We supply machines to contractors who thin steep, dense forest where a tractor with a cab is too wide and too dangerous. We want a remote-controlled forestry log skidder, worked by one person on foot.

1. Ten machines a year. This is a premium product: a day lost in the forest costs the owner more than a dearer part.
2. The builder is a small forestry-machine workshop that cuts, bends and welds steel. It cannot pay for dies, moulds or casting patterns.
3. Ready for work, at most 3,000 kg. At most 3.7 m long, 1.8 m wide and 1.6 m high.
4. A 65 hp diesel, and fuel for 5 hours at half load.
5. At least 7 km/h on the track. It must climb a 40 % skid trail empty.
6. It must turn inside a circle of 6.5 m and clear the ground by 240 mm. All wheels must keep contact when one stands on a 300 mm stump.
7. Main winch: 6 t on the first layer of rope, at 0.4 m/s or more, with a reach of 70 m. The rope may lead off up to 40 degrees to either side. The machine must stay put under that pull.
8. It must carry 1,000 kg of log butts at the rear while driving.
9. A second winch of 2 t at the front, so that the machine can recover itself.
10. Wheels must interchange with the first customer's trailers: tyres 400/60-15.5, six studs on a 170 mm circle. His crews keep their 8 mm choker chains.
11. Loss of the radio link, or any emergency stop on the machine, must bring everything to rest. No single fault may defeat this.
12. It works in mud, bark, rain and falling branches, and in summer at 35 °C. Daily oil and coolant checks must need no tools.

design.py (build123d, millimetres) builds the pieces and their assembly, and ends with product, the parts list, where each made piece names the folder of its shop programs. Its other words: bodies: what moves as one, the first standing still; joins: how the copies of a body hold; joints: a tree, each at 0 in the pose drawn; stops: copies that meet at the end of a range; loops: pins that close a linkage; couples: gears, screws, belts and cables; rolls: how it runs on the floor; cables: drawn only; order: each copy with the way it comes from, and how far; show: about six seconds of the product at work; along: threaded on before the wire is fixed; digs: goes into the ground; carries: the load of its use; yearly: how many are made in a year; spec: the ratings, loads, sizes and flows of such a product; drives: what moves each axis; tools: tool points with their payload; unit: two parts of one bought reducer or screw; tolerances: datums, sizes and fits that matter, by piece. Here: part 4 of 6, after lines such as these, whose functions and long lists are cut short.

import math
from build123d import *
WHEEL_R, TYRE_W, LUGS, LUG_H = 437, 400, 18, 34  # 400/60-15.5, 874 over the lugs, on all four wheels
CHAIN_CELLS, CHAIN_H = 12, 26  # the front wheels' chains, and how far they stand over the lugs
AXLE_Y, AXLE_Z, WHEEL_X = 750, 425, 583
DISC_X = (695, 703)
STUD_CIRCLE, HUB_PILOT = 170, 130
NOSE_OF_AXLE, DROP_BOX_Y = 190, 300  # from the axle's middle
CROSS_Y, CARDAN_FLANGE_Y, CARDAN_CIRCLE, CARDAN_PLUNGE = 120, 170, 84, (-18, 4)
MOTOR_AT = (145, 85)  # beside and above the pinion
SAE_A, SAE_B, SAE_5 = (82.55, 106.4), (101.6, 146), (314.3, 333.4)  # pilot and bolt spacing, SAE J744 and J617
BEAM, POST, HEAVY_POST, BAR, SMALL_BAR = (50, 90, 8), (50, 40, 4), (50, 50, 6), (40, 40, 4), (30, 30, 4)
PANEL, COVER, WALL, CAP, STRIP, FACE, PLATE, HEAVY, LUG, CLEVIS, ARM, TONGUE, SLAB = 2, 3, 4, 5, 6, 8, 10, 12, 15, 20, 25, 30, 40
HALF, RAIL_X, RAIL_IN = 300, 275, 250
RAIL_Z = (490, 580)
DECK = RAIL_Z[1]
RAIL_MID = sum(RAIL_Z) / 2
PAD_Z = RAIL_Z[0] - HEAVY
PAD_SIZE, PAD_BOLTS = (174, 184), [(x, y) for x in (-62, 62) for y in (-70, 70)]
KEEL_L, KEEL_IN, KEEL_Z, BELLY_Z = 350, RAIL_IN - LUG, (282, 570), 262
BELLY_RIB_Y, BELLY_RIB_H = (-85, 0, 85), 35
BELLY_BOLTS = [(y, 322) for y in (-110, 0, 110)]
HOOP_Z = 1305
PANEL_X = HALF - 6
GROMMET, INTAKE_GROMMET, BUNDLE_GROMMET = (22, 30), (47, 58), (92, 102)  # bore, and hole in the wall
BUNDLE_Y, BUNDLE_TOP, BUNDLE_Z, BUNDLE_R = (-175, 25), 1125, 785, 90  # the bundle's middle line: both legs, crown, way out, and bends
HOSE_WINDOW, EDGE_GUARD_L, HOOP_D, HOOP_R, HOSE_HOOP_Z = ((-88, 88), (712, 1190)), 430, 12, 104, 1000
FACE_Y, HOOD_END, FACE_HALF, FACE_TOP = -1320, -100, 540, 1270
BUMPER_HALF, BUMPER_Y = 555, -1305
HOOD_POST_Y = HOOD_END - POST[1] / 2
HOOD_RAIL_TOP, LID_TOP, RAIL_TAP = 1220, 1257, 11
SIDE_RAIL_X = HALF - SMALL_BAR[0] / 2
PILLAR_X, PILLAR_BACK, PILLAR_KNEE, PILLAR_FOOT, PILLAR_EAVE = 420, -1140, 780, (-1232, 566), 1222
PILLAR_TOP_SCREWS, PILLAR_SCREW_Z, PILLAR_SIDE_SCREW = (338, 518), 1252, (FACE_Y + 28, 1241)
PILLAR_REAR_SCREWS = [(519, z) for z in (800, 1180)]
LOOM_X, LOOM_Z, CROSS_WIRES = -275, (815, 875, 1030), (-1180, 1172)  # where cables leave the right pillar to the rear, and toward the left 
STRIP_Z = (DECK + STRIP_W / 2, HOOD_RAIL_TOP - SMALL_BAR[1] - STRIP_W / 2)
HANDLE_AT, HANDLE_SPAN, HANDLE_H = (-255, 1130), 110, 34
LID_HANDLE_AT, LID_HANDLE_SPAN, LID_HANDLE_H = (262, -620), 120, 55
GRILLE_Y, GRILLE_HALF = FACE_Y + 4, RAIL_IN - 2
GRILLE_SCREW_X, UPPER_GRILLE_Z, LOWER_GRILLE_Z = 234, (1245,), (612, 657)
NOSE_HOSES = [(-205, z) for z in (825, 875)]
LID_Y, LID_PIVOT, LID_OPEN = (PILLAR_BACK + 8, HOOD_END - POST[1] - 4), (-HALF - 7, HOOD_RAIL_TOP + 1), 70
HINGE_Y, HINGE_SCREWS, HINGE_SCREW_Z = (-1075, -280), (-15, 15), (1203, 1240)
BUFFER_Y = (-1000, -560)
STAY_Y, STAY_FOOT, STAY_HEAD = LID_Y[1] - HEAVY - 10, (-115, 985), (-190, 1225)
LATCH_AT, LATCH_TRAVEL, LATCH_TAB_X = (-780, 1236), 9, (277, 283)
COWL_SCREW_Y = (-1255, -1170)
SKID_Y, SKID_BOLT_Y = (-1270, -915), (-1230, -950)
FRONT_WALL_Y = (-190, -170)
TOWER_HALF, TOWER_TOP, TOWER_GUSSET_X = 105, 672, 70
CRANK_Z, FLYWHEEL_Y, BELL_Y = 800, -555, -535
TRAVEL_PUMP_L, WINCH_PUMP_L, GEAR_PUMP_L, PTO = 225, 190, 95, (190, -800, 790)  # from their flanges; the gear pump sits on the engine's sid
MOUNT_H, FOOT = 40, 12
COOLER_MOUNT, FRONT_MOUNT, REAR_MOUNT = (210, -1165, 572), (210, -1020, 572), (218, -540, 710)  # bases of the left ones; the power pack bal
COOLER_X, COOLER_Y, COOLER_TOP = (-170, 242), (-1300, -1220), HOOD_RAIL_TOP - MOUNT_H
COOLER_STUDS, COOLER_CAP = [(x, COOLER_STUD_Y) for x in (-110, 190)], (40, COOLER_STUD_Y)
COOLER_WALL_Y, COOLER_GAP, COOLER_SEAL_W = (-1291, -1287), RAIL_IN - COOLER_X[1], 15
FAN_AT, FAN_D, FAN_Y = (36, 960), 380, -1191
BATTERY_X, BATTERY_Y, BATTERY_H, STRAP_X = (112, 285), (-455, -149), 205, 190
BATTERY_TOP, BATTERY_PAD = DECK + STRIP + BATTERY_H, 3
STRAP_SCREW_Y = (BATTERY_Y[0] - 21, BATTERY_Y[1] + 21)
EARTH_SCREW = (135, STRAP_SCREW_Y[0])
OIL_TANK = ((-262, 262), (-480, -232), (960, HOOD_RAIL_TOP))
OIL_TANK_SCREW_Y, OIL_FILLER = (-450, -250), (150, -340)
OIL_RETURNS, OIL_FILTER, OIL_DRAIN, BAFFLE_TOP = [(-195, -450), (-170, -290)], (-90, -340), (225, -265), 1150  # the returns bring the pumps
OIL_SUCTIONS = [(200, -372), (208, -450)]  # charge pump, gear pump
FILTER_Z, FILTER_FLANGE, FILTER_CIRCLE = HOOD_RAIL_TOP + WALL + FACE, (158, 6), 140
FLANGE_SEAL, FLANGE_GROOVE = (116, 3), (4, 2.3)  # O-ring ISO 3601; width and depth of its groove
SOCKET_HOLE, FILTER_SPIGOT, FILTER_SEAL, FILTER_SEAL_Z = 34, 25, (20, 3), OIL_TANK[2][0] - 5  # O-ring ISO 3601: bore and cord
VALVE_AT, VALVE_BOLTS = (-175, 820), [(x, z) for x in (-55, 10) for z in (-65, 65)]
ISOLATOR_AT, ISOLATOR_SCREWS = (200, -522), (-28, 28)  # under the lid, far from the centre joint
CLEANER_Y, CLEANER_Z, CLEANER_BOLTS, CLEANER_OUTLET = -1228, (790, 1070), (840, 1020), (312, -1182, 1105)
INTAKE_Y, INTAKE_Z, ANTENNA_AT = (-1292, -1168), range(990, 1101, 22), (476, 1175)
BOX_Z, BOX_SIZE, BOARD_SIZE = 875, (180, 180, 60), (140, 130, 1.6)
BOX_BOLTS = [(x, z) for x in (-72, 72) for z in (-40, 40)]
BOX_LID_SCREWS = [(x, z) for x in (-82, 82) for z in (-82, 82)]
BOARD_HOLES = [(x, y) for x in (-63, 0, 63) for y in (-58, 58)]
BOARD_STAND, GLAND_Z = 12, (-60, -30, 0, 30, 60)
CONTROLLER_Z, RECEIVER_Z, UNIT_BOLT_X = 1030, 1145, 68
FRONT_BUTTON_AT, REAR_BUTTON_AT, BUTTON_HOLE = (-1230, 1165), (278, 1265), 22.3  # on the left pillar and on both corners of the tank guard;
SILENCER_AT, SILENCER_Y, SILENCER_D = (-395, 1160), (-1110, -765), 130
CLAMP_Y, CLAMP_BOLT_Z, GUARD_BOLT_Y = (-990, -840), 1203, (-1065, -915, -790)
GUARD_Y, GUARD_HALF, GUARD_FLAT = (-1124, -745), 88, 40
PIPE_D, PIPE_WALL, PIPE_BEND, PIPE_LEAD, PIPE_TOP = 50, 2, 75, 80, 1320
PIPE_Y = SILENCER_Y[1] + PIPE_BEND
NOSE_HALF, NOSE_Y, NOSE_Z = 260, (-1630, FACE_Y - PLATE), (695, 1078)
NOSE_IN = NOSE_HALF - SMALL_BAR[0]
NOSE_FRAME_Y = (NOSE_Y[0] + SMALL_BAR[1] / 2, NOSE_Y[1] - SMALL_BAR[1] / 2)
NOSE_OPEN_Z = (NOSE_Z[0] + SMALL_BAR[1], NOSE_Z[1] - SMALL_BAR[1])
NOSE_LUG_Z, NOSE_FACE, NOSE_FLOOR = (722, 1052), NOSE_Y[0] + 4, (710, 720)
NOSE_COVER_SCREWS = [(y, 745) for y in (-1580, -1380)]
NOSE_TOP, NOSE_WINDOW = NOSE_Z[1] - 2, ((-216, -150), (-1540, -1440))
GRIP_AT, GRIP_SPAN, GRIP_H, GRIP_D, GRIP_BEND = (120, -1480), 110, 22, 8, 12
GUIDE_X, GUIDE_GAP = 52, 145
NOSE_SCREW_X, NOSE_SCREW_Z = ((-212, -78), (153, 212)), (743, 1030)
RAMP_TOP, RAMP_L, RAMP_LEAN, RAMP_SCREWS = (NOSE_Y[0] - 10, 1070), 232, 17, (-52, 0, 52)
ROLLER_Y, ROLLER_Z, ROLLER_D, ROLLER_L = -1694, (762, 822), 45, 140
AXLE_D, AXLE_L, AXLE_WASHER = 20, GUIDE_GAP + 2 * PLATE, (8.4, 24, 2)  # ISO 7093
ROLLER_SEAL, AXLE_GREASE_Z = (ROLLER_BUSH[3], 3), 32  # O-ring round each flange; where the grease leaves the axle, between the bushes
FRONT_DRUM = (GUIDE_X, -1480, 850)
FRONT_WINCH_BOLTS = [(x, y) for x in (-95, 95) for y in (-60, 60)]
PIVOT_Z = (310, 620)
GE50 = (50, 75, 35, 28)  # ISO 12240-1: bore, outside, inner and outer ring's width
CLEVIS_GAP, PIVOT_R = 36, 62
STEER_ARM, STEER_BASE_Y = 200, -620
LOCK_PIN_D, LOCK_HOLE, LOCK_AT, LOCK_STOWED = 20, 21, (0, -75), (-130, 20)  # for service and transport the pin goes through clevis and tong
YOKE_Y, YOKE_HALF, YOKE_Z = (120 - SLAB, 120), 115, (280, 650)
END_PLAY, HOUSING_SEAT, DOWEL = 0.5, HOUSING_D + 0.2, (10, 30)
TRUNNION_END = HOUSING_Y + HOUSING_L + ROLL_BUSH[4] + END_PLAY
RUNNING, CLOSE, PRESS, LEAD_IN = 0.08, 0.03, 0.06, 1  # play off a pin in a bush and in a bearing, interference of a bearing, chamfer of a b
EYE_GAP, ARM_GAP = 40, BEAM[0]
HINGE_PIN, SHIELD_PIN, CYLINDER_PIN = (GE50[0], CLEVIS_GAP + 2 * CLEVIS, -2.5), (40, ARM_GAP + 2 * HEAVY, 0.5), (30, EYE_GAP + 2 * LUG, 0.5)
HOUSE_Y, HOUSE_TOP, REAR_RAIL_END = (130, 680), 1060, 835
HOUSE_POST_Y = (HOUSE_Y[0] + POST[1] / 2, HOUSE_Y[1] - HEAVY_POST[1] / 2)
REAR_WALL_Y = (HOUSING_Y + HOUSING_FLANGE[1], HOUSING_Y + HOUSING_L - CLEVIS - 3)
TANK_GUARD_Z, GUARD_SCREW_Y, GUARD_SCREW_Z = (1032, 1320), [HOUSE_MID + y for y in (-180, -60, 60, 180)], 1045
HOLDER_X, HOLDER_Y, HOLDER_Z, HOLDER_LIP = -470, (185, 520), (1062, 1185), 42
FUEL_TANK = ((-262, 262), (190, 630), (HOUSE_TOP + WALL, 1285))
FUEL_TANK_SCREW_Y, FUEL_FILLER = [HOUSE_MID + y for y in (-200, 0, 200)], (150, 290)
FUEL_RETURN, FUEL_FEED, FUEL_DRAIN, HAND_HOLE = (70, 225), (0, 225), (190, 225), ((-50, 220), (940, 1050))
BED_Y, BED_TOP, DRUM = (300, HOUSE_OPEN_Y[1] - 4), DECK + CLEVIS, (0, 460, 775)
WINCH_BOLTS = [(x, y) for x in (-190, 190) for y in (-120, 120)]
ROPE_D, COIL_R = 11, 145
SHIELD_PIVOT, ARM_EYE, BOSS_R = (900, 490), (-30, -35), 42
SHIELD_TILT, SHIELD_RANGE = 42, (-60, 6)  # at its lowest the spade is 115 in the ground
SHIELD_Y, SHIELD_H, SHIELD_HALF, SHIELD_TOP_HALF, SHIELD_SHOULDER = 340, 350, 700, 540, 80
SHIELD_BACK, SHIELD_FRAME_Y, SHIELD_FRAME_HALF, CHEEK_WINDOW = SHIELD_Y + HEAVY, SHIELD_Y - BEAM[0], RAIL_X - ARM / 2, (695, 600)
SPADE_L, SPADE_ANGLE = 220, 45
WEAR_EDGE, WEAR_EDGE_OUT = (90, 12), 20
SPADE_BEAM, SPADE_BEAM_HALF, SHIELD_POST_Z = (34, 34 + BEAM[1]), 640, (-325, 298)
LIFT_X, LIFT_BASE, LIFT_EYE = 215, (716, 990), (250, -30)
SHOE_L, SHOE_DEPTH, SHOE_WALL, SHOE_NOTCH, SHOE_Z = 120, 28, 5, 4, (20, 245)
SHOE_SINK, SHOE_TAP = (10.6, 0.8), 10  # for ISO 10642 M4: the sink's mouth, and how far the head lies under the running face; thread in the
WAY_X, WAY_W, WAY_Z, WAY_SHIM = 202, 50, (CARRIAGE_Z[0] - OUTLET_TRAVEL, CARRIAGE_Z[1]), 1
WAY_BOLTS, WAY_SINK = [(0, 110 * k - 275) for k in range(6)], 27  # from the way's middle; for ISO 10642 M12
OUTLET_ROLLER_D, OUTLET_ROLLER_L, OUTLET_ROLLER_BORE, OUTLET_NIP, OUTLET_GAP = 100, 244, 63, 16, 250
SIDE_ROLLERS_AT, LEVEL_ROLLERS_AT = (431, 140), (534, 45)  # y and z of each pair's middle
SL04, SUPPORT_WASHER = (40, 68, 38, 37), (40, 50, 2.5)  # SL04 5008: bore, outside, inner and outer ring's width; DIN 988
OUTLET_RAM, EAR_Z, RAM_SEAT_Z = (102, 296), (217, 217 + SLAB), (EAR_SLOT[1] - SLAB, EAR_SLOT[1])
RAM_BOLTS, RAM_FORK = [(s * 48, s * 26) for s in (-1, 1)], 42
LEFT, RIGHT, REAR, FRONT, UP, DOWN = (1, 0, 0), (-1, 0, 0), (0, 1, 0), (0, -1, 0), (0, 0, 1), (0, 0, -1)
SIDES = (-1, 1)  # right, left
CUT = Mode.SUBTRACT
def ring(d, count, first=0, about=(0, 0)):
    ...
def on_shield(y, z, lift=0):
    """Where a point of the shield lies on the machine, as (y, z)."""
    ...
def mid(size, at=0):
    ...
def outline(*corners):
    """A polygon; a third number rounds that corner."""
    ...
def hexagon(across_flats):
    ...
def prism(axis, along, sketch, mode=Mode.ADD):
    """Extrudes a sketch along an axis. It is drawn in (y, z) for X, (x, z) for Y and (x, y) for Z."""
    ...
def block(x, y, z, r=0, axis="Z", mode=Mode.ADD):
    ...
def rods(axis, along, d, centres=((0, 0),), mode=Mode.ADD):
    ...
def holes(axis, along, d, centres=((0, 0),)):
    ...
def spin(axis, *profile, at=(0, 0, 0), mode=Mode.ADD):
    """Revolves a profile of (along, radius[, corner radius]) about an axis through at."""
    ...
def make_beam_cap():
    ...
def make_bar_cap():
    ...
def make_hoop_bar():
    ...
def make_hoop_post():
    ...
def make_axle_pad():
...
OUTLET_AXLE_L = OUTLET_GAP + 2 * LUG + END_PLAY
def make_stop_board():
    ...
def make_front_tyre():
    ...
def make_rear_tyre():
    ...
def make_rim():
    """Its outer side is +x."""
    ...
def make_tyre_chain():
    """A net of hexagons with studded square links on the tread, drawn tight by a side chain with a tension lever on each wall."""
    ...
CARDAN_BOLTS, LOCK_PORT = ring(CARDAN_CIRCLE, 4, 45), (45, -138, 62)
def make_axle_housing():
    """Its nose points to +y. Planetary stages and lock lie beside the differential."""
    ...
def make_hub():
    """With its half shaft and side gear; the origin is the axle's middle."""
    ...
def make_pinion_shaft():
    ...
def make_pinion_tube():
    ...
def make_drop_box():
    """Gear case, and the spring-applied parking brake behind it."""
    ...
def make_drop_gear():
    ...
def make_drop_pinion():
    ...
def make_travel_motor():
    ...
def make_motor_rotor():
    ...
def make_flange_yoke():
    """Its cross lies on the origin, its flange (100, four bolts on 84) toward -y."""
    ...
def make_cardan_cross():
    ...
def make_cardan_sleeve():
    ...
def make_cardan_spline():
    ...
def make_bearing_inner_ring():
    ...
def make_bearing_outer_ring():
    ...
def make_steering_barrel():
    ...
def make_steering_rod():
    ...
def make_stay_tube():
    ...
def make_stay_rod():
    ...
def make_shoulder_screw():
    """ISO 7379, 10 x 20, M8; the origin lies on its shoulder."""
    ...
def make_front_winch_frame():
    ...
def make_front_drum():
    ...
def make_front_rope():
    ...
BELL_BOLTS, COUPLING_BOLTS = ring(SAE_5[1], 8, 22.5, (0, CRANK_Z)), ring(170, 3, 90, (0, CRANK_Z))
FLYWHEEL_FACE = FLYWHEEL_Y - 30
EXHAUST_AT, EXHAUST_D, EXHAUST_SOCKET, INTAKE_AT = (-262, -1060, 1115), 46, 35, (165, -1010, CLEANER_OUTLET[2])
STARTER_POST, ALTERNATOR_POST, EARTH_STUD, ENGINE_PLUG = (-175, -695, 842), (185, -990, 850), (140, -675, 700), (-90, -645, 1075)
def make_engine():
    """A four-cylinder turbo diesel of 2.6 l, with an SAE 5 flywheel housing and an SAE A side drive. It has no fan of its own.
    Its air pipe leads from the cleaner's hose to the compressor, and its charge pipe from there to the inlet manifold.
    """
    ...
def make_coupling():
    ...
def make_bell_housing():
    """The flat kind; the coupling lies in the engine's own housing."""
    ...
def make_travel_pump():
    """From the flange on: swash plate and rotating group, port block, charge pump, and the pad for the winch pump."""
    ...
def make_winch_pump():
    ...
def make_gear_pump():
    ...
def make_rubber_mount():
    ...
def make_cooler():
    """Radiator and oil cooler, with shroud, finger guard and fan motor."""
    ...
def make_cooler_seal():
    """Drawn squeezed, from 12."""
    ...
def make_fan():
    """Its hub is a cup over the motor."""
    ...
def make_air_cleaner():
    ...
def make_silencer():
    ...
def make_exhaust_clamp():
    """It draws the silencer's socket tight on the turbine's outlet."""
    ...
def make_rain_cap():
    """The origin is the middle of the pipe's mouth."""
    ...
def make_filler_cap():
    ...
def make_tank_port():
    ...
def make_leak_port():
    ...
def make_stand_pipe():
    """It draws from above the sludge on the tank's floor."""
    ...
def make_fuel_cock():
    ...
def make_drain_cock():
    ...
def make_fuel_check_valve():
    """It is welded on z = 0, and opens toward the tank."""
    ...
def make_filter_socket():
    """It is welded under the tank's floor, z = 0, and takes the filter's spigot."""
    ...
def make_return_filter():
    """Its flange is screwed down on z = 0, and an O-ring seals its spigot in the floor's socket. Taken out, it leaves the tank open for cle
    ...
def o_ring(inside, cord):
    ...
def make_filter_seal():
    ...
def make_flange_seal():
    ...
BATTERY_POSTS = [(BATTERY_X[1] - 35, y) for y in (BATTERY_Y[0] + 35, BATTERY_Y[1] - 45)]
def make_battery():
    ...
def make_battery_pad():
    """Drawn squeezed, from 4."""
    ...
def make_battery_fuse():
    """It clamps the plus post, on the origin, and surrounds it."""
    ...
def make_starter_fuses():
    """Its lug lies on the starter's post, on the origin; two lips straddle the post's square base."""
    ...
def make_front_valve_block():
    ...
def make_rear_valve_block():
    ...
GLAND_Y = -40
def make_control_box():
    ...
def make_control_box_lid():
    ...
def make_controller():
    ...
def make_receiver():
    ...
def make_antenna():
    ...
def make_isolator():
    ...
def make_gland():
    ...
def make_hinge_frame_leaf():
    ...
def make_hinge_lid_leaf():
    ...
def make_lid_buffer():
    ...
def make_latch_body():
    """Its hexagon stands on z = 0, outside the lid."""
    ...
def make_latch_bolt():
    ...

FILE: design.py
def make_dowel():
    with BuildPart() as p:
        rods("Z", (0, DOWEL[1]), DOWEL[0])
        chamfer(p.edges().filter_by(GeomType.CIRCLE), 1)
    return p.part


def grommet(inside, hole):
    """For a wall from y = 0 on."""
    r, seat = inside / 2, hole / 2
    with BuildPart() as p:
        spin("Y", (-3, r), (-3, seat + 1), (0, seat + 2.5), (0, seat), (WALL, seat), (WALL, seat + 2.5), (WALL + 3, seat + 1), (WALL + 3, r))
    return p.part

def make_grommet():
    return grommet(*GROMMET)


def make_intake_grommet():
    return grommet(*INTAKE_GROMMET)


def make_bundle_grommet():
    return grommet(*BUNDLE_GROMMET)


def make_edge_guard():
    """It lies along x, and grips the edge of a wall that stands on z = 0."""
    with BuildPart() as p:
        block(mid(EDGE_GUARD_L), mid(WALL + 5), (-3, 7), 2, "X")
        block(mid(EDGE_GUARD_L), mid(WALL), (0, 7), mode=CUT)
    return p.part


def make_wear_edge():
    """Its edge lies along x; the face z = 0 is welded to the spade."""
    w, t = WEAR_EDGE
    with BuildPart() as p:
        prism("X", (-SHIELD_HALF, SHIELD_HALF), outline((0, 0), (w, 0), (w, t), (22, t), (0, 2)))
    return p.part


def bow_handle(spacing, height):
    """It stands on z = 0."""
    out, inner = spacing / 2 + 10, spacing / 2 - 10
    with BuildPart() as p:
        prism("X", mid(18), outline((-out, 0), (-inner, 0), (-inner, height - 12, 8), (inner, height - 12, 8), (inner, 0), (out, 0), (out, height, 14), (-out, height, 14)))
        holes("Z", (0, 12), 6, [(0, y) for y in mid(spacing)])
    return p.part


def make_handle():
    return bow_handle(HANDLE_SPAN, HANDLE_H)


def make_lid_handle():
    return bow_handle(LID_HANDLE_SPAN, LID_HANDLE_H)


def washer(inside, outside, thick):
    with BuildPart() as p:
        rods("Z", (0, thick), outside)
        holes("Z", (0, thick), inside)
    return p.part


def make_axle_washer():
    return washer(*AXLE_WASHER)


def make_support_washer():
    return washer(*SUPPORT_WASHER)


LOCK_PIN_L = 95


def make_lock_pin():
    """Its collar lies on z = 0."""
    r = (LOCK_PIN_D - RUNNING) / 2
    with BuildPart() as p:
        spin("Z", (-LOCK_PIN_L, 0), (-LOCK_PIN_L, r - 2), (3 - LOCK_PIN_L, r), (0, r), (0, 16), (5, 16), (8, 10), (20, 10), (24, 18, 2), (30, 18, 2), (30, 6), (36, 6), (36, 0))
    return p.part


def make_grease_nipple():
    """DIN 71412 A, M6."""
    with BuildPart() as p:
        spin("Z", (-5.5, 0), (-5.5, 3), (3, 3), (5.5, 2.2), (8, 3.3), (10, 2.2), (10, 0))
        prism("Z", (0, 3), hexagon(7))
    return p.part


def make_grease_screw():
    """A hollow screw M8 x 16, with a nipple DIN 71412 on its head."""
    with BuildPart() as p:
        spin("Z", (-16, 0), (-16, 3.4), (-15.4, 4), (0, 4), (0, 3), (8, 3), (10.5, 2.2), (13, 3.3), (15, 2.2), (15, 0))
        prism("Z", (0, HEX[8][1]), hexagon(HEX[8][0]))
        holes("Z", (-16, 8), 2.5)
    return p.part


def make_roller_seal():
    return o_ring(*ROLLER_SEAL)


HEX = {6: (10, 4), 8: (13, 5.3), 10: (16, 6.4), 12: (18, 7.5), 16: (24, 10), 20: (30, 12.5)}  # across flats, height
SOCKET = {4: (7, 3), 5: (8.5, 4), 6: (10, 5), 8: (13, 6), 10: (16, 8), 12: (18, 10), 16: (24, 14)}  # head, key
SUNK_KEY = {4: 2.5, 12: 8}
BUTTON = {5: (9.5, 2.75, 3), 6: (10.5, 3.3, 4), 8: (14, 4.4, 5)}  # head, height, key
NUT = {6: (5.2, 7), 10: (8.4, 11.4), 12: (10.8, 14.4), 16: (14.8, 19.6), 20: (18, 24)}  # height, and with a nylon insert


def hex_body(flats, height):
    corner = flats / math.sqrt(3)
    prism("Z", (0, height), hexagon(flats))
    for z, way in ((0, 1), (height, -1)):
        spin("Z", (z, flats / 2), (z, corner + 1), (z + way * (corner + 1 - flats / 2) * 0.8, corner + 1), mode=CUT)


def make_fastener(name):
    """A screw or nut by its standard name."""
    standard, size = name.split()
    d, *length = map(int, size[1:].split("x"))
    with BuildPart() as p:
        if standard == "ISO4017":
            hex_body(*HEX[d])
        elif standard == "ISO4762":
            spin("Z", (0, 0), (0, SOCKET[d][0] / 2), (0.9 * d, SOCKET[d][0] / 2), (d, SOCKET[d][0] * 0.445), (d, 0))
            prism("Z", (0.45 * d, d), hexagon(SOCKET[d][1]), CUT)
        elif standard == "ISO10642":
            spin("Z", (0, 0), (0, 1.12 * d), (-0.62 * d, d / 2), (-0.62 * d, 0))
        elif standard == "ISO7380":
            head, height, key = BUTTON[d]
            spin("Z", (0, 0), (0, head / 2), (0.15 * height, head / 2), (0.4 * height, 0.45 * head), (0.75 * height, 0.34 * head), (height, key * 0.62), (height, 0))
            prism("Z", (0.4 * height, height), hexagon(key), CUT)
        else:
            hex_body(HEX[d][0], NUT[d][0])
            if standard == "ISO7040":
                spin("Z", (NUT[d][0], 0), (NUT[d][0], 0.47 * HEX[d][0]), (NUT[d][1], 0.4 * HEX[d][0]), (NUT[d][1], 0))
            holes("Z", (0, NUT[d][1]), d)
        if length:
            spin("Z", (0, 0), (0, d / 2), (0.6 - length[0], d / 2), (-length[0], d / 2 - 0.6), (-length[0], 0))
        if standard == "ISO10642":
            prism("Z", (-0.44 * d, 0), hexagon(SUNK_KEY[d]), CUT)
    return p.part


# ---------------------------------------------------------------- Places
def facing(point, way, across=None):
    """Turns a piece's z to way, and its x to across."""
    return Plane(point, x_dir=across, z_dir=way).location


def ahead(place, distance):
    return place * Pos(0, 0, distance)


def behind(place, distance):
    """On the far side of a stack, facing the other way."""
    return place * Pos(0, 0, -distance) * Rot(180, 0, 0)


def both_ends(places, length):
    """Facing outward, at the ends of a length that is centred on each place."""
    return [end for at in places for end in (ahead(at, length / 2), behind(at, length / 2))]


def mitre_ends(half, section, y, z):
    return [facing((s * (half - COVER * math.sqrt(2) - section[1] / 2), y, z + section[1] / 2), (s, 0, 1), (1, 0, -s)) for s in SIDES]


def ram_ends(base, eye, pin_axis):
    way = Vector(eye) - Vector(base)
    return facing(base, way, pin_axis), facing(eye, way, pin_axis)


# BASE stands the datum on its wheels. On a hard floor the chains lift the front; in soil they sink in, and both axles roll alike.
LEAN = math.degrees(math.asin(CHAIN_H / (2 * AXLE_Y)))
HERE, BASE = Location(), Pos(0, 0, WHEEL_R + CHAIN_H / 2) * Rot(-LEAN, 0, 0) * Pos(0, 0, -AXLE_Z)
SHIELD = Pos(0, *on_shield(0, 0)) * Rot(SHIELD_TILT, 0, 0)
SPADE = SHIELD * Pos(0, SHIELD_Y, -SHIELD_H) * Rot(SPADE_ANGLE, 0, 0)
SPADE_BEAM_AT, SHIELD_POST_X = (-BEAM[0] / 2, -sum(SPADE_BEAM) / 2), SHIELD_FRAME_HALF - BEAM[1] / 2
AXLES = [Pos(0, -AXLE_Y, AXLE_Z), Pos(0, AXLE_Y, AXLE_Z) * Rot(0, 0, 180)]
CORNERS = [(s, y) for y in (-AXLE_Y, AXLE_Y) for s in SIDES]  # front right, front left, rear right, rear left
HUBS = [Pos(0, y, AXLE_Z) * Rot(0, 0, 90 - 90 * s) for s, y in CORNERS]
CROSSES = [Pos(0, -CROSS_Y, AXLE_Z), Pos(0, CROSS_Y, AXLE_Z) * Rot(0, 0, 180)]
MOTOR = AXLES[0] * Pos(MOTOR_AT[0], DROP_BOX_Y, MOTOR_AT[1])
PUMPS = [Pos(0, BELL_Y, CRANK_Z), Pos(0, BELL_Y + TRAVEL_PUMP_L, CRANK_Z), Pos(PTO)]  # travel, winch, gear
KEEL_Y = (FRONT_WALL_Y[1] - KEEL_L / 2, REAR_WALL_Y[0] + KEEL_L / 2)
WALL_Y = (HOOD_END - POST[2] - WALL / 2, HOUSE_Y[0] + POST[2] + WALL / 2)
VALVES = [Pos(VALVE_AT[0], WALL_Y[0] - WALL / 2, VALVE_AT[1]), Pos(VALVE_AT[0], WALL_Y[1] + WALL / 2, VALVE_AT[1]) * Rot(180, 0, 0)]
BOX, CONTROLLER, RECEIVER = (Pos(-PILLAR_X, PILLAR_BACK - WALL, z) for z in (BOX_Z, CONTROLLER_Z, RECEIVER_Z))
BOARD = BOX * facing((0, -COVER - BOARD_STAND, 0), FRONT, LEFT)
ISOLATOR = Pos(*ISOLATOR_AT, HOOD_RAIL_TOP) * Rot(90, 0, 0)
ANTENNA = facing((ANTENNA_AT[0], PILLAR_BACK, ANTENNA_AT[1]), REAR)
STOP_BUTTONS = [facing((FACE_HALF, *FRONT_BUTTON_AT), LEFT, UP), *(facing((s * REAR_BUTTON_AT[0], HOUSE_Y[1] + COVER, REAR_BUTTON_AT[1]), REAR, UP) for s in SIDES)]
FILLERS = [Pos(*OIL_FILLER, HOOD_RAIL_TOP + WALL), Pos(*FUEL_FILLER, FUEL_TANK[2][1])]
UNDER_OIL, UNDER_FUEL = (facing((0, 0, z), DOWN, LEFT) for z in (OIL_TANK[2][0], HOUSE_TOP))
TANK_PORTS, FILTER_SOCKET, FUEL_CHECK = [Pos(at) * UNDER_OIL for at in OIL_RETURNS], Pos(OIL_FILTER) * UNDER_OIL, Pos(FUEL_RETURN) * UNDER_FUEL
FILTER = Pos(*OIL_FILTER, FILTER_Z)
STAND_PIPES, FUEL_COCK, DRAIN_COCKS = [Pos(at) * UNDER_OIL for at in OIL_SUCTIONS], Pos(FUEL_FEED) * UNDER_FUEL, [Pos(OIL_DRAIN) * UNDER_OIL, Pos(FUEL_DRAIN) * UNDER_FUEL]
RAMP = Pos(GUIDE_X, *RAMP_TOP) * Rot(-RAMP_LEAN, 0, 0)
ROLLERS = [facing((GUIDE_X, ROLLER_Y, z), LEFT) for z in ROLLER_Z]
STEER_Z = PIVOT_Z[1] + (GE50[3] - TONGUE) / 2
STEERING = ram_ends((-STEER_ARM, STEER_BASE_Y, STEER_Z), (-STEER_ARM, 0, STEER_Z), UP)
LIFTS = [ram_ends((s * LIFT_X, *LIFT_BASE), (s * LIFT_X, *on_shield(*LIFT_EYE)), LEFT) for s in SIDES]
LID_STAY = ram_ends((STAY_FOOT[0], STAY_Y, STAY_FOOT[1]), (STAY_HEAD[0], STAY_Y, STAY_HEAD[1]), REAR)
OUTLET = SHIELD * Pos(*OUTLET_RAM, 0)
OUTLET_ROLLERS = [*(SHIELD * Pos(x, *SIDE_ROLLERS_AT) for x in ROLLER_PAIR), *(SHIELD * facing((0, *at), LEFT, FRONT) for at in LEVEL_AXLES)]  # right, left, lower, upper
ROPE_R = (OUTLET_ROLLER_D + ROPE_D) / 2
PLUMB = Pos(0, *on_shield(*LEVEL_AXLES[0])) * Rot(LEAN, 0, 0) * Pos(0, ROPE_R, 0)  # where the rope drops from the lower roller
HOOK = PLUMB * Pos(0, 0, -30)
LATCH = facing((HALF, *LATCH_AT), LEFT)
WINDOW_EDGES = [facing((x, WALL_Y[0], sum(HOSE_WINDOW[1]) / 2), (s, 0, 0), UP) for s, x in zip(SIDES, HOSE_WINDOW[0])]
GROMMETS = [*(Pos(x, COOLER_WALL_Y[0], z) for x, z in NOSE_HOSES), *(Pos(LOOM_X, PILLAR_BACK - WALL, z) for z in LOOM_Z), *(Pos(x, *CROSS_WIRES) * Rot(0, 0, -90) for x in (-RAIL_IN, HALF - WALL))]
ROLLER_SCREWS = both_ends(ROLLERS, AXLE_L + 2 * AXLE_WASHER[2])  # left and right of each
LUG_OFFSETS = mid(EYE_GAP + LUG)
MOUNTS = [(s * x, y, z) for x, y, z in (COOLER_MOUNT, FRONT_MOUNT, REAR_MOUNT) for s in SIDES]

# Heads of the pins; the flat lies toward x
HINGE_PINS = [facing((0, 0, z + s * HINGE_PIN[1] / 2), (0, 0, s)) for z, s in zip(PIVOT_Z, SIDES)]
SHIELD_PINS = [facing((s * (RAIL_X + SHIELD_PIN[1] / 2), *SHIELD_PIVOT), (s, 0, 0), UP) for s in SIDES]
CYLINDER_PINS = [*(facing(end.position + Vector(0, 0, CYLINDER_PIN[1] / 2), UP, flat) for end, flat in zip(STEERING, (RIGHT, FRONT))),
                 *(frame * facing((s * (LIFT_X - CYLINDER_PIN[1] / 2), *at), (-s, 0, 0), flat) for frame, at, flat in ((HERE, LIFT_BASE, FRONT), (SHIELD, LIFT_EYE, REAR)) for s in SIDES)]
PINS = {"Hinge pin": (HINGE_PINS, HINGE_PIN), "Shield pin": (SHIELD_PINS, SHIELD_PIN), "Cylinder pin": (CYLINDER_PINS, CYLINDER_PIN)}
STOPPED_PINS = {("Shield pin", 1): "Outer cheek-1", ("Shield pin", 2): "Outer cheek-2", ("Cylinder pin", 1): "Steering lug-2",
                ("Cylinder pin", 3): "Base lug-2", ("Cylinder pin", 4): "Base lug-3", ("Cylinder pin", 5): "Lift lug-2", ("Cylinder pin", 6): "Lift lug-3"}  # and what their stop is welded to


def pin_caps(name):
    places, (_, grip, over) = PINS[name]
    return [behind(at, grip + max(over, 0)) for at in places]


AXLE_BOLTS = [facing((s * RAIL_X + dx, y + dy, PAD_Z - 20), DOWN) for s, y in CORNERS for dx, dy in PAD_BOLTS]
NOSE_BOLTS = [facing((s * RAIL_X, NOSE_Y[1], z), FRONT) for s in SIDES for z in NOSE_LUG_Z]
MAIN_WINCH_BOLTS = [facing((x, DRUM[1] + y, BED_TOP + 16), UP) for x, y in WINCH_BOLTS]
LEAF_SCREWS = [[facing((-HALF - 5, y + dy, z), RIGHT) for y in HINGE_Y for dy in HINGE_SCREWS] for z in HINGE_SCREW_Z]
PILLAR_BOLTS = [facing((s * x, PILLAR_BACK + COVER, z), REAR) for s in SIDES for x, z in PILLAR_REAR_SCREWS]

# Screws and nuts: the standard, and where each bears
FASTENERS = {
    "Wheel nut": ("DIN74361 M18", [hub * facing((DISC_X[1], *at), LEFT) for hub in HUBS for at in ring(STUD_CIRCLE, 6)]),
    "Axle bolt": ("ISO4017 M16x55", AXLE_BOLTS),
    "Axle nut": ("ISO7040 M16", [behind(at, 20 + HEAVY) for at in AXLE_BOLTS]),
    "Cardan screw": ("ISO4762 M10x20", [cross * facing((x, CROSS_Y - CARDAN_FLANGE_Y + 8, z), REAR) for cross in CROSSES for x, z in CARDAN_BOLTS]),
    "Pump screw": ("ISO4762 M12x30", [at * facing((x, 14, z), REAR) for at, turn in ((MOTOR, 0), (PUMPS[0], 0), (PUMPS[1], 90)) for x, z in ring(SAE_B[1], 2, turn)]),
    "Gear pump screw": ("ISO4762 M10x30", [PUMPS[2] * facing((x, 14, z), REAR) for x, z in ring(SAE_A[1], 2, 90)]),
    "Bell screw": ("ISO4762 M10x35", [facing((x, BELL_Y, z), REAR) for x, z in BELL_BOLTS]),
    "Coupling screw": ("ISO4762 M8x20", [facing((x, FLYWHEEL_FACE + 8, z), REAR) for x, z in COUPLING_BOLTS]),
    "Mount bolt": ("ISO4017 M10x20", [facing((x, y, z - PLATE), DOWN) for x, y, z in MOUNTS]),
    "Mount nut": ("ISO7040 M10", [*(Pos(x, y, z + MOUNT_H + FOOT) for x, y, z in MOUNTS), *(Pos(*at, HOOD_RAIL_TOP + COVER) for at in COOLER_STUDS)]),
    "Pin screw": ("ISO4017 M12x25", [ahead(at, STRIP) for name in PINS for at in pin_caps(name)]),
    "Trunnion screw": ("ISO4762 M12x55", [facing((x, YOKE_Y[0], AXLE_Z + z), FRONT) for x, z in TRUNNION_BOLTS]),
    "Housing screw": ("ISO4762 M12x35", [facing((x, REAR_WALL_Y[0] + CLEVIS, AXLE_Z + z), REAR) for x, z in HOUSING_BOLTS]),
    "Retainer screw": ("ISO4762 M10x35", [facing((x, TRUNNION_END + CLEVIS, AXLE_Z + z), REAR) for x, z in RETAINER_BOLTS]),
    "Belly bolt": ("ISO4017 M10x20", [facing((s * (RAIL_IN + FACE), y + dy, z), (s, 0, 0)) for y in KEEL_Y for s in SIDES for dy, z in BELLY_BOLTS]),
    "Skid bolt": ("ISO4017 M8x20", [facing((s * RAIL_X, y, RAIL_Z[0] - PLATE), DOWN) for s in SIDES for y in SKID_BOLT_Y]),
    "Strap screw": ("ISO4762 M6x10", [facing((STRAP_X, y, DECK + STRIP + COVER), UP) for y in STRAP_SCREW_Y]),
    "Earth screw": ("ISO4762 M6x8", [Pos(*EARTH_SCREW, DECK + STRIP)]),
    "Starter nut": ("ISO7040 M10", [facing(Vector(STARTER_POST) + (0, 3, 0), REAR)]),
    "Valve screw": ("ISO4762 M8x16", [at * facing((x, WALL, z), REAR) for at in VALVES for x, z in VALVE_BOLTS]),
    "Isolator screw": ("ISO7380 M6x12", [ISOLATOR * facing((0, WALL, z), REAR) for z in ISOLATOR_SCREWS]),
    "Unit screw": ("ISO7380 M6x12", [*(BOX * facing((x, WALL, z), REAR) for x, z in BOX_BOLTS), *(at * facing((s * UNIT_BOLT_X, WALL, 0), REAR) for at in (CONTROLLER, RECEIVER) for s in SIDES),
                                     *(facing((PILLAR_X, PILLAR_BACK, z), REAR) for z in CLEANER_BOLTS)]),
    "Board screw": ("ISO4762 M4x8", [BOARD * Pos(*at, BOARD_SIZE[2]) for at in BOARD_HOLES]),
    "Box screw": ("ISO4762 M4x12", [BOX * facing((x, -BOX_SIZE[2] - 4, z), FRONT) for x, z in BOX_LID_SCREWS]),
    "Antenna nut": ("ISO7040 M6", [behind(ANTENNA, WALL)]),
    "Tank screw": ("ISO4762 M6x12", [facing((s * SIDE_RAIL_X, y, z + WALL), UP) for ys, z in ((OIL_TANK_SCREW_Y, HOOD_RAIL_TOP), (FUEL_TANK_SCREW_Y, HOUSE_TOP)) for s in SIDES for y in ys]),
    "Filter screw": ("ISO4762 M6x12", [FILTER * Pos(*at, FILTER_FLANGE[1]) for at in FILTER_BOLTS]),
    "Cowl screw": ("ISO7380 M6x10", [facing((s * SIDE_RAIL_X, y, HOOD_RAIL_TOP + COVER), UP) for s in SIDES for y in COWL_SCREW_Y]),
    "Clamp bolt": ("ISO4017 M6x12", [facing((-HALF - 4, y, CLAMP_BOLT_Z), RIGHT) for y in CLAMP_Y]),
    "Heat guard screw": ("ISO7380 M6x10", [facing((SILENCER_AT[0] - GUARD_HALF, y, SILENCER_AT[1]), RIGHT) for y in GUARD_BOLT_Y]),
    "Hinge screw": ("ISO7380 M6x12", LEAF_SCREWS[0]),
    "Lid screw": ("ISO7380 M6x16", LEAF_SCREWS[1]),
    "Lid nut": ("ISO7040 M6", [behind(at, 5 + COVER) for at in LEAF_SCREWS[1]]),
    "Latch nut": ("ISO4032 M12", [behind(LATCH, COVER)]),
    "Pillar screw": ("ISO7380 M8x12", [*(facing((s * x, FACE_Y, PILLAR_SCREW_Z), FRONT) for s in SIDES for x in PILLAR_TOP_SCREWS), *(facing((s * FACE_HALF, *PILLAR_SIDE_SCREW), (s, 0, 0)) for s in SIDES)]),
    "Pillar rear screw": ("ISO7380 M6x12", PILLAR_BOLTS),
    "Pillar nut": ("ISO4032 M6", [behind(at, COVER + WALL) for at in PILLAR_BOLTS]),
    "Grille screw": ("ISO7380 M6x10", [facing((x, GRILLE_Y, z), FRONT) for x, z in UPPER_GRILLE_SCREWS + LOWER_GRILLE_SCREWS]),
    "Side screw": ("ISO7380 M6x10", [facing((s * (PANEL_X + PANEL), *at), (s, 0, 0)) for s in SIDES for at in side_screws(s)]),
    "Handle screw": ("ISO7380 M6x10", [facing((s * PANEL_X, *at), (-s, 0, 0)) for s in SIDES for at in HANDLE_SCREWS]),
    "Lid handle screw": ("ISO7380 M6x12", [facing((*at, LID_TOP - COVER), DOWN) for at in LID_HANDLE_SCREWS]),
    "Nose bolt": ("ISO4762 M12x70", NOSE_BOLTS),
    "Nose nut": ("ISO4032 M12", [behind(at, PLATE + POST[1]) for at in NOSE_BOLTS]),
    "Nose panel screw": ("ISO7380 M8x10", [facing((x, NOSE_FACE - PANEL, z), FRONT) for xs in NOSE_SCREW_X for x in xs for z in NOSE_SCREW_Z]),
    "Nose cover screw": ("ISO7380 M6x10", [facing((s * (NOSE_HALF - 2), *at), (s, 0, 0)) for s in SIDES for at in NOSE_COVER_SCREWS]),
    "Ramp screw": ("ISO7380 M5x8", [RAMP * facing((x, -PANEL, -12), FRONT) for x in RAMP_SCREWS]),
    "Roller screw": ("ISO7380 M8x16", ROLLER_SCREWS[1::2]),
    "Front winch bolt": ("ISO4017 M10x25", [facing((FRONT_DRUM[0] + x, FRONT_DRUM[1] + y, NOSE_FLOOR[0]), DOWN) for x, y in FRONT_WINCH_BOLTS]),
    "Winch bolt": ("ISO4762 M16x60", MAIN_WINCH_BOLTS),
    "Winch nut": ("ISO7040 M16", [behind(at, 16 + CLEVIS) for at in MAIN_WINCH_BOLTS]),
    "Housing panel screw": ("ISO7380 M6x10", [facing((s * (PANEL_X + PANEL), *at), (s, 0, 0)) for s in SIDES for at in HOUSE_SCREWS]),
    "Tank guard screw": ("ISO7380 M6x12", [facing((s * (HALF + COVER * (2 if s < 0 and HOLDER_Y[0] < y < HOLDER_Y[1] else 1)), y, GUARD_SCREW_Z), (s, 0, 0)) for s in SIDES for y in GUARD_SCREW_Y]),
    "Way screw": ("ISO10642 M12x35", [SHIELD * facing((s * WAY_X, SHIELD_BACK + TONGUE + WAY_SHIM + HEAVY, sum(WAY_Z) / 2 + z), REAR) for s in SIDES for _, z in WAY_BOLTS]),
    "Shoe screw": ("ISO10642 M4x12", [SHIELD * facing((s * (SHOE_X + SHOE_WALL - SHOE_SINK[1]), sum(CARRIAGE_Y) / 2, z), (s, 0, 0)) for z in SHOE_Z for s in SIDES]),
    "Outlet axle screw": ("ISO4017 M12x25", both_ends(OUTLET_ROLLERS, OUTLET_AXLE_L + 2 * STRIP)),
    "Ram screw": ("ISO4762 M12x40", [OUTLET * facing((*at, RAM_SEAT_Z[0] - LUG), DOWN) for at in RAM_BOLTS]),
    "Rod nut": ("ISO4032 M20", [OUTLET * Pos(0, 0, EAR_Z[1])]),
}


def copies(piece, *places):
    return [BASE * place * piece for place in places]


def pair(piece, x, y=0, z=0):
    """A right and a left copy."""
    return copies(piece, *(Pos(s * x, y, z) for s in SIDES))


def wings(x, y, z):
    """A right and a left place on the shield; the right one is turned over."""
    return [SHIELD * Pos(s * x, y, z) * Rot(0, 90 - 90 * s, 0) for s in SIDES]


def ways(depth):
    return wings(WAY_X, SHIELD_BACK + depth, sum(WAY_Z) / 2)


def fasteners(name):
    standard, places = FASTENERS[name]
    return copies(make_fastener(standard), *places)


if __name__ == "__main__":
    assembly = Compound(children=[
        BASE * Pos(0, BUMPER_Y, RAIL_MID) * make_bumper(),  # Bumper-1
        *pair(make_front_rail(), RAIL_X),  # Front rail
        *copies(make_beam_cap(), *(facing((s * BUMPER_HALF, BUMPER_Y, RAIL_MID), (s, 0, 0), REAR) for s in SIDES),
                *(facing((s * RAIL_X, y, RAIL_MID), way, LEFT) for y, way in ((HOOD_END - CAP, REAR), (HOUSE_Y[0] + CAP, FRONT), (REAR_RAIL_END, REAR)) for s in SIDES),
                *(SPADE * facing((s * SPADE_BEAM_HALF, *SPADE_BEAM_AT), (s, 0, 0), REAR) for s in SIDES),
                *(SHIELD * facing((s * SHIELD_POST_X, SHIELD_Y - BEAM[0] / 2, SHIELD_POST_Z[0]), DOWN, REAR) for s in SIDES)),  # Beam cap
        BASE * Pos(0, FRONT_WALL_Y[0] - BEAM[0] / 2, RAIL_MID) * make_tower_beam(),  # Tower beam-1
        *copies(make_keel(), *(Pos(s * (RAIL_IN - LUG / 2), y, 0) for y in KEEL_Y for s in SIDES)),  # Keel
        BASE * make_front_bulkhead(),  # Front bulkhead-1
        *pair(make_tower_gusset(), TOWER_GUSSET_X),  # Tower gusset
        *copies(make_clevis_plate(), *(Pos(0, 0, z) for pivot in PIVOT_Z for z in mid(CLEVIS_GAP + CLEVIS, pivot))),  # Clevis plate
        *copies(make_axle_pad(), *(Pos(s * RAIL_X, y, PAD_Z) for s, y in CORNERS)),  # Axle pad
        *copies(make_engine_bearer(), *(Pos(at) * Rot(0, 0, 180 * (at[0] < 0)) for at in MOUNTS)),  # Engine bearer
        BASE * make_steering_anchor(),  # Steering anchor-1
        BASE * make_mount_post(),  # Mount post-1
        *copies(make_steering_lug(), *(Pos(-STEER_ARM, STEER_BASE_Y, STEER_Z + z) for z in LUG_OFFSETS)),  # Steering lug
        BASE * make_battery_tray(),  # Battery tray-1
        *copies(make_battery_stop(), *(Pos(x + s * (WALL / 2 - 2.8), 0, 0) for x, s in zip(BATTERY_X, SIDES))),  # Battery stop
        *pair(make_front_post(), RAIL_X, FACE_Y + POST[1] / 2),  # Front post
        *copies(make_post_sleeve(), *(Pos(s * RAIL_X, FACE_Y + POST[1] / 2, z) for s in SIDES for z in NOSE_LUG_Z)),  # Post sleeve
        BASE * Pos(0, FACE_Y + BAR[0] / 2, FACE_TOP) * make_top_bar(),  # Top bar-1
        *copies(make_hoop_post(), *(Pos(s * RAIL_X, y, DECK) for y in (HOOD_POST_Y, HOUSE_POST_Y[0]) for s in SIDES)),  # Hoop post
        *copies(make_hoop_bar(), *(Pos(0, y, HOOP_Z) for y in (HOOD_POST_Y, HOUSE_POST_Y[0]))),  # Hoop bar
        *copies(make_bar_cap(), *mitre_ends(FACE_HALF, BAR, FACE_Y + BAR[0] / 2, FACE_TOP), *mitre_ends(HALF, BAR, HOOD_POST_Y, HOOP_Z), *mitre_ends(HALF, BAR, HOUSE_POST_Y[0], HOOP_Z)),  # Bar cap
        BASE * Pos(-SIDE_RAIL_X, 0, 0) * make_right_hood_rail(),  # Right hood rail-1
        BASE * Pos(SIDE_RAIL_X, 0, 0) * make_left_hood_rail(),  # Left hood rail-1
        *copies(make_hood_strip(), *(Pos(s * (PANEL_X - STRIP / 2), 0, z) for z in STRIP_Z for s in SIDES)),  # Hood strip
        *copies(make_grille_strip(), *(Pos(s * GRILLE_SCREW_X, GRILLE_Y + PANEL + STRIP / 2, 0) * Rot(0, 0, 90 - 90 * s) for s in SIDES)),  # Grille strip
        BASE * Pos(0, GRILLE_Y + PANEL, 0) * make_grille_tab(),  # Grille tab-1
        *pair(make_pillar_strip(), sum(PILLAR_TOP_SCREWS) / 2, FACE_Y + COVER),  # Pillar strip
        *pair(make_pillar_tab(), FACE_HALF - COVER - FACE / 2),  # Pillar tab
        BASE * Pos(STRIP / 2 - PANEL_X, 0, 0) * make_panel_tab(),  # Panel tab-1

        BASE * make_right_pillar_back(),  # Right pillar back-1
        BASE * make_left_pillar_back(),  # Left pillar back-1
        BASE * make_right_pillar_wall(),  # Right pillar wall-1
        BASE * make_left_pillar_wall(),  # Left pillar wall-1
        BASE * make_cooler_wall(),  # Cooler wall-1
        BASE * Pos(0, WALL_Y[0], 0) * make_hood_back(),  # Hood back-1
        BASE * Pos(0, 0, HOSE_HOOP_Z) * make_hose_hoop(),  # Hose hoop-1
        BASE * make_stay_foot(),  # Stay foot-1
        BASE * make_latch_tab(),  # Latch tab-1

        BASE * make_right_pillar(),  # Right pillar-1
        BASE * make_left_pillar(),  # Left pillar-1
        BASE * Pos(-PANEL_X - PANEL / 2, 0, 0) * make_right_side_panel(),  # Right side panel-1
        BASE * Pos(PANEL_X + PANEL / 2, 0, 0) * make_left_side_panel(),  # Left side panel-1
        *copies(make_handle(), *(facing((s * (PANEL_X + PANEL), *HANDLE_AT), (s, 0, 0), UP) for s in SIDES)),  # Handle
        BASE * Pos(0, GRILLE_Y, 0) * make_upper_grille(),  # Upper grille-1
        BASE * Pos(0, GRILLE_Y, 0) * make_lower_grille(),  # Lower grille-1
        *copies(make_grommet(), *GROMMETS),  # Grommet
        BASE * Pos(HALF - WALL, *CLEANER_OUTLET[1:]) * Rot(0, 0, -90) * make_intake_grommet(),  # Intake grommet-1
        BASE * Pos(0, WALL_Y[1] - WALL / 2, BUNDLE_Z) * make_bundle_grommet(),  # Bundle grommet-1
        *copies(make_edge_guard(), *WINDOW_EDGES),  # Edge guard
        BASE * make_cowl(),  # Cowl-1
        BASE * make_lid(),  # Lid-1
        BASE * make_stay_lug(),  # Stay lug-1
        BASE * Pos(*LID_HANDLE_AT, LID_TOP) * make_lid_handle(),  # Lid handle-1
        BASE * LATCH * make_latch_body(),  # Latch body-1
        BASE * LATCH * make_latch_bolt(),  # Latch bolt-1
        *copies(make_hinge_frame_leaf(), *(Pos(LID_PIVOT[0], y, LID_PIVOT[1]) for y in HINGE_Y)),  # Hinge frame leaf
        *copies(make_hinge_lid_leaf(), *(Pos(LID_PIVOT[0], y, LID_PIVOT[1]) for y in HINGE_Y)),  # Hinge lid leaf
        *copies(make_lid_buffer(), *(Pos(SIDE_RAIL_X, y, HOOD_RAIL_TOP) for y in BUFFER_Y)),  # Lid buffer
        BASE * LID_STAY[0] * make_stay_tube(),  # Stay tube-1
        BASE * LID_STAY[1] * make_stay_rod(),  # Stay rod-1
        *copies(make_shoulder_screw(), *(facing((x, STAY_Y + 10, z), FRONT) for x, z in (STAY_FOOT, STAY_HEAD))),  # Stay screw
        BASE * make_skid_plate(),  # Skid plate-1
        *copies(make_belly_plate(), *(Pos(0, y, 0) for y in KEEL_Y)),  # Belly plate
        *copies(make_belly_rib(), *(Pos(0, y + dy, BELLY_Z + FACE) for y in KEEL_Y for dy in BELLY_RIB_Y)),  # Belly rib

        *copies(make_nose_post(), *(Pos(s * (NOSE_HALF + NOSE_IN) / 2, y, 0) for y in NOSE_FRAME_Y for s in SIDES)),  # Nose post
        *copies(make_nose_top_bar(), *(Pos(0, y, NOSE_OPEN_Z[1]) for y in NOSE_FRAME_Y)),  # Nose top bar
        *copies(make_nose_cap(), *(at for y in NOSE_FRAME_Y for at in mitre_ends(NOSE_HALF, SMALL_BAR, y, NOSE_OPEN_Z[1]))),  # Nose cap
        *copies(make_nose_cross_bar(), *(Pos(0, y, (NOSE_Z[0] + NOSE_OPEN_Z[0]) / 2) for y in NOSE_FRAME_Y)),  # Nose cross bar
        *pair(make_nose_side_bar(), (NOSE_HALF + NOSE_IN) / 2, 0, (NOSE_Z[0] + NOSE_OPEN_Z[0]) / 2),  # Nose side bar
        *copies(make_nose_lug(), *(Pos(s * RAIL_X, NOSE_Y[1], z) * Rot(0, 90 - 90 * s, 0) for s in SIDES for z in NOSE_LUG_Z)),  # Nose lug
        BASE * make_nose_floor(),  # Nose floor-1
        *pair(make_nose_web(), NOSE_HALF - 2 - PANEL - STRIP / 2),  # Nose web
        BASE * make_nose_face(),  # Nose face-1
        BASE * make_guide_sill(),  # Guide sill-1
        *copies(make_guide_cheek(), *(Pos(x, 0, 0) for x in mid(GUIDE_GAP + PLATE, GUIDE_X))),  # Guide cheek
        BASE * RAMP * make_guide_ramp(),  # Guide ramp-1
        BASE * RAMP * make_ramp_strip(),  # Ramp strip-1
        BASE * RAMP * make_ramp_lip(),  # Ramp lip-1
        *copies(make_guide_roller(), *ROLLERS),  # Guide roller
        *copies(make_roller_bush(), *(end for at in ROLLERS for end in (ahead(at, -ROLLER_L / 2), behind(at, -ROLLER_L / 2)))),  # Roller bush
        *copies(make_roller_axle(), *ROLLERS),  # Roller axle
        *copies(make_axle_washer(), *both_ends(ROLLERS, AXLE_L)),  # Axle washer
        *copies(make_roller_seal(), *both_ends(ROLLERS, (ROLLER_L + GUIDE_GAP) / 2)),  # Roller seal
        *copies(make_grease_screw(), *ROLLER_SCREWS[::2]),  # Grease screw
        BASE * make_right_nose_panel(),  # Right nose panel-1
        BASE * make_left_nose_panel(),  # Left nose panel-1
        BASE * make_nose_cover(),  # Nose cover-1
        BASE * Pos(*GRIP_AT, NOSE_TOP) * make_cover_grip(),  # Cover grip-1
        BASE * Pos(FRONT_DRUM) * make_front_winch_frame(),  # Front winch frame-1
        BASE * Pos(FRONT_DRUM) * make_front_drum(),  # Front drum-1
        BASE * Pos(FRONT_DRUM) * make_front_rope(),  # Front rope-1

        *copies(make_rubber_mount(), *(Pos(at) for at in MOUNTS), *(Pos(*at, COOLER_TOP) for at in COOLER_STUDS)),  # Rubber mount
        BASE * make_engine(),  # Engine-1
        BASE * make_coupling(),  # Coupling-1
        BASE * make_bell_housing(),  # Bell housing-1
        BASE * PUMPS[0] * make_travel_pump(),  # Travel pump-1
        BASE * PUMPS[1] * make_winch_pump(),  # Winch pump-1
        BASE * PUMPS[2] * make_gear_pump(),  # Gear pump-1
        BASE * make_cooler(),  # Cooler-1
        BASE * make_cooler_seal(),  # Cooler seal-1
        BASE * Pos(FAN_AT[0], 0, FAN_AT[1]) * make_fan(),  # Fan-1
        BASE * make_air_cleaner(),  # Air cleaner-1
        BASE * make_silencer(),  # Silencer-1
        BASE * Pos(EXHAUST_AT) * Pos(EXHAUST_SOCKET - 14, 0, 0) * make_exhaust_clamp(),  # Exhaust clamp-1
        BASE * Pos(SILENCER_AT[0], SILENCER_Y[1], SILENCER_AT[1]) * make_tail_pipe(),  # Tail pipe-1
        BASE * Pos(SILENCER_AT[0], PIPE_Y, PIPE_TOP) * make_rain_cap(),  # Rain cap-1
        BASE * make_heat_guard(),  # Heat guard-1
        BASE * Pos(SILENCER_AT[0], GUARD_Y[0], SILENCER_AT[1]) * make_heat_baffle(),  # Heat baffle-1
        BASE * make_oil_tank_shell(),  # Oil tank shell-1
        *copies(make_oil_tank_end(), *(Pos(0, y - s * COVER / 2, 0) for s, y in zip(SIDES, OIL_TANK[1]))),  # Oil tank end
        BASE * make_oil_tank_baffle(),  # Oil tank baffle-1
        BASE * make_oil_tank_deck(),  # Oil tank deck-1
        BASE * FILTER * make_filter_ring(),  # Filter ring-1
        BASE * TANK_PORTS[0] * make_tank_port(),  # Tank port-1
        BASE * TANK_PORTS[1] * make_leak_port(),  # Leak port-1
        *copies(make_stand_pipe(), *STAND_PIPES),  # Stand pipe
        *copies(make_drain_cock(), *DRAIN_COCKS),  # Drain cock
        BASE * FUEL_COCK * make_fuel_cock(),  # Fuel cock-1
        BASE * FUEL_CHECK * make_fuel_check_valve(),  # Fuel check valve-1
        BASE * FILTER * make_return_filter(),  # Return filter-1
        BASE * ahead(FILTER, FLANGE_GROOVE[1] / 2) * make_flange_seal(),  # Flange seal-1
        BASE * FILTER_SOCKET * make_filter_socket(),  # Filter socket-1
        BASE * Pos(*OIL_FILTER, FILTER_SEAL_Z) * make_filter_seal(),  # Filter seal-1
        *copies(make_filler_cap(), *FILLERS),  # Filler cap
        BASE * VALVES[0] * make_front_valve_block(),  # Front valve block-1
        BASE * VALVES[1] * make_rear_valve_block(),  # Rear valve block-1
        BASE * make_battery(),  # Battery-1
        BASE * make_battery_pad(),  # Battery pad-1
        BASE * Pos(*BATTERY_POSTS[0], BATTERY_TOP) * make_battery_fuse(),  # Battery fuse-1
        BASE * Pos(STARTER_POST) * make_starter_fuses(),  # Starter fuses-1
        BASE * make_battery_strap(),  # Battery strap-1
        BASE * ISOLATOR * make_isolator(),  # Isolator-1
        BASE * BOX * make_control_box(),  # Control box-1
        BASE * BOX * make_control_box_lid(),  # Control box lid-1
        *copies(make_gland(), *(BOX * facing((BOX_SIZE[0] / 2, GLAND_Y, z), LEFT) for z in GLAND_Z)),  # Gland
        BASE * BOARD * make_stop_board(),  # Stop board-1
        BASE * CONTROLLER * make_controller(),  # Controller-1
        BASE * RECEIVER * make_receiver(),  # Receiver-1
        BASE * ANTENNA * make_antenna(),  # Antenna-1

        *copies(make_axle_housing(), *AXLES),  # Axle housing
        *copies(make_pinion_shaft(), *AXLES),  # Pinion shaft
        *copies(make_hub(), *HUBS),  # Hub
        BASE * AXLES[0] * make_drop_box(),  # Drop box-1
        BASE * AXLES[0] * make_drop_gear(),  # Drop gear-1
        BASE * AXLES[0] * Pos(MOTOR_AT[0], 0, MOTOR_AT[1]) * make_drop_pinion(),  # Drop pinion-1
        BASE * AXLES[1] * make_pinion_tube(),  # Pinion tube-1
        BASE * MOTOR * make_travel_motor(),  # Travel motor-1
        BASE * MOTOR * make_motor_rotor(),  # Motor rotor-1
        *copies(make_flange_yoke(), *CROSSES),  # Flange yoke
        *copies(make_cardan_cross(), *CROSSES),  # Cardan cross
        BASE * CROSSES[0] * make_cardan_sleeve(),  # Cardan sleeve-1
        BASE * Pos(0, CROSS_Y, AXLE_Z) * make_cardan_spline(),  # Cardan spline-1
        *copies(make_rim(), *(hub * Pos(WHEEL_X, 0, 0) for hub in HUBS)),  # Rim
        *pair(make_front_tyre(), WHEEL_X, -AXLE_Y, AXLE_Z),  # Front tyre
        *pair(make_rear_tyre(), WHEEL_X, AXLE_Y, AXLE_Z),  # Rear tyre
        *copies(make_tyre_chain(), *(Pos(s * WHEEL_X, -AXLE_Y, AXLE_Z) * Rot(6, 0, 0) for s in SIDES)),  # Tyre chain

        BASE * Pos(0, 0, AXLE_Z) * make_yoke_plate(),  # Yoke plate-1
        BASE * Pos(0, 0, PIVOT_Z[0]) * Rot(0, 180, 0) * make_lower_tongue(),  # Lower tongue-1
        BASE * Pos(0, 0, PIVOT_Z[1]) * make_upper_tongue(),  # Upper tongue-1
        *copies(make_bearing_outer_ring(), *(Pos(0, 0, z) for z in PIVOT_Z)),  # Bearing outer ring
        *copies(make_bearing_inner_ring(), *(Pos(0, 0, z) for z in PIVOT_Z)),  # Bearing inner ring
        BASE * Pos(-STEER_ARM, 0, STEER_Z - TONGUE / 2) * make_steering_bush(),  # Steering bush-1
        BASE * Pos(*LOCK_STOWED, STEER_Z + TONGUE / 2) * make_lock_pin(),  # Lock pin-1
        BASE * STEERING[0] * make_steering_barrel(),  # Steering barrel-1
        BASE * STEERING[1] * make_steering_rod(),  # Steering rod-1
        BASE * facing((0, YOKE_Y[1], AXLE_Z), REAR, LEFT) * make_trunnion(),  # Trunnion-1
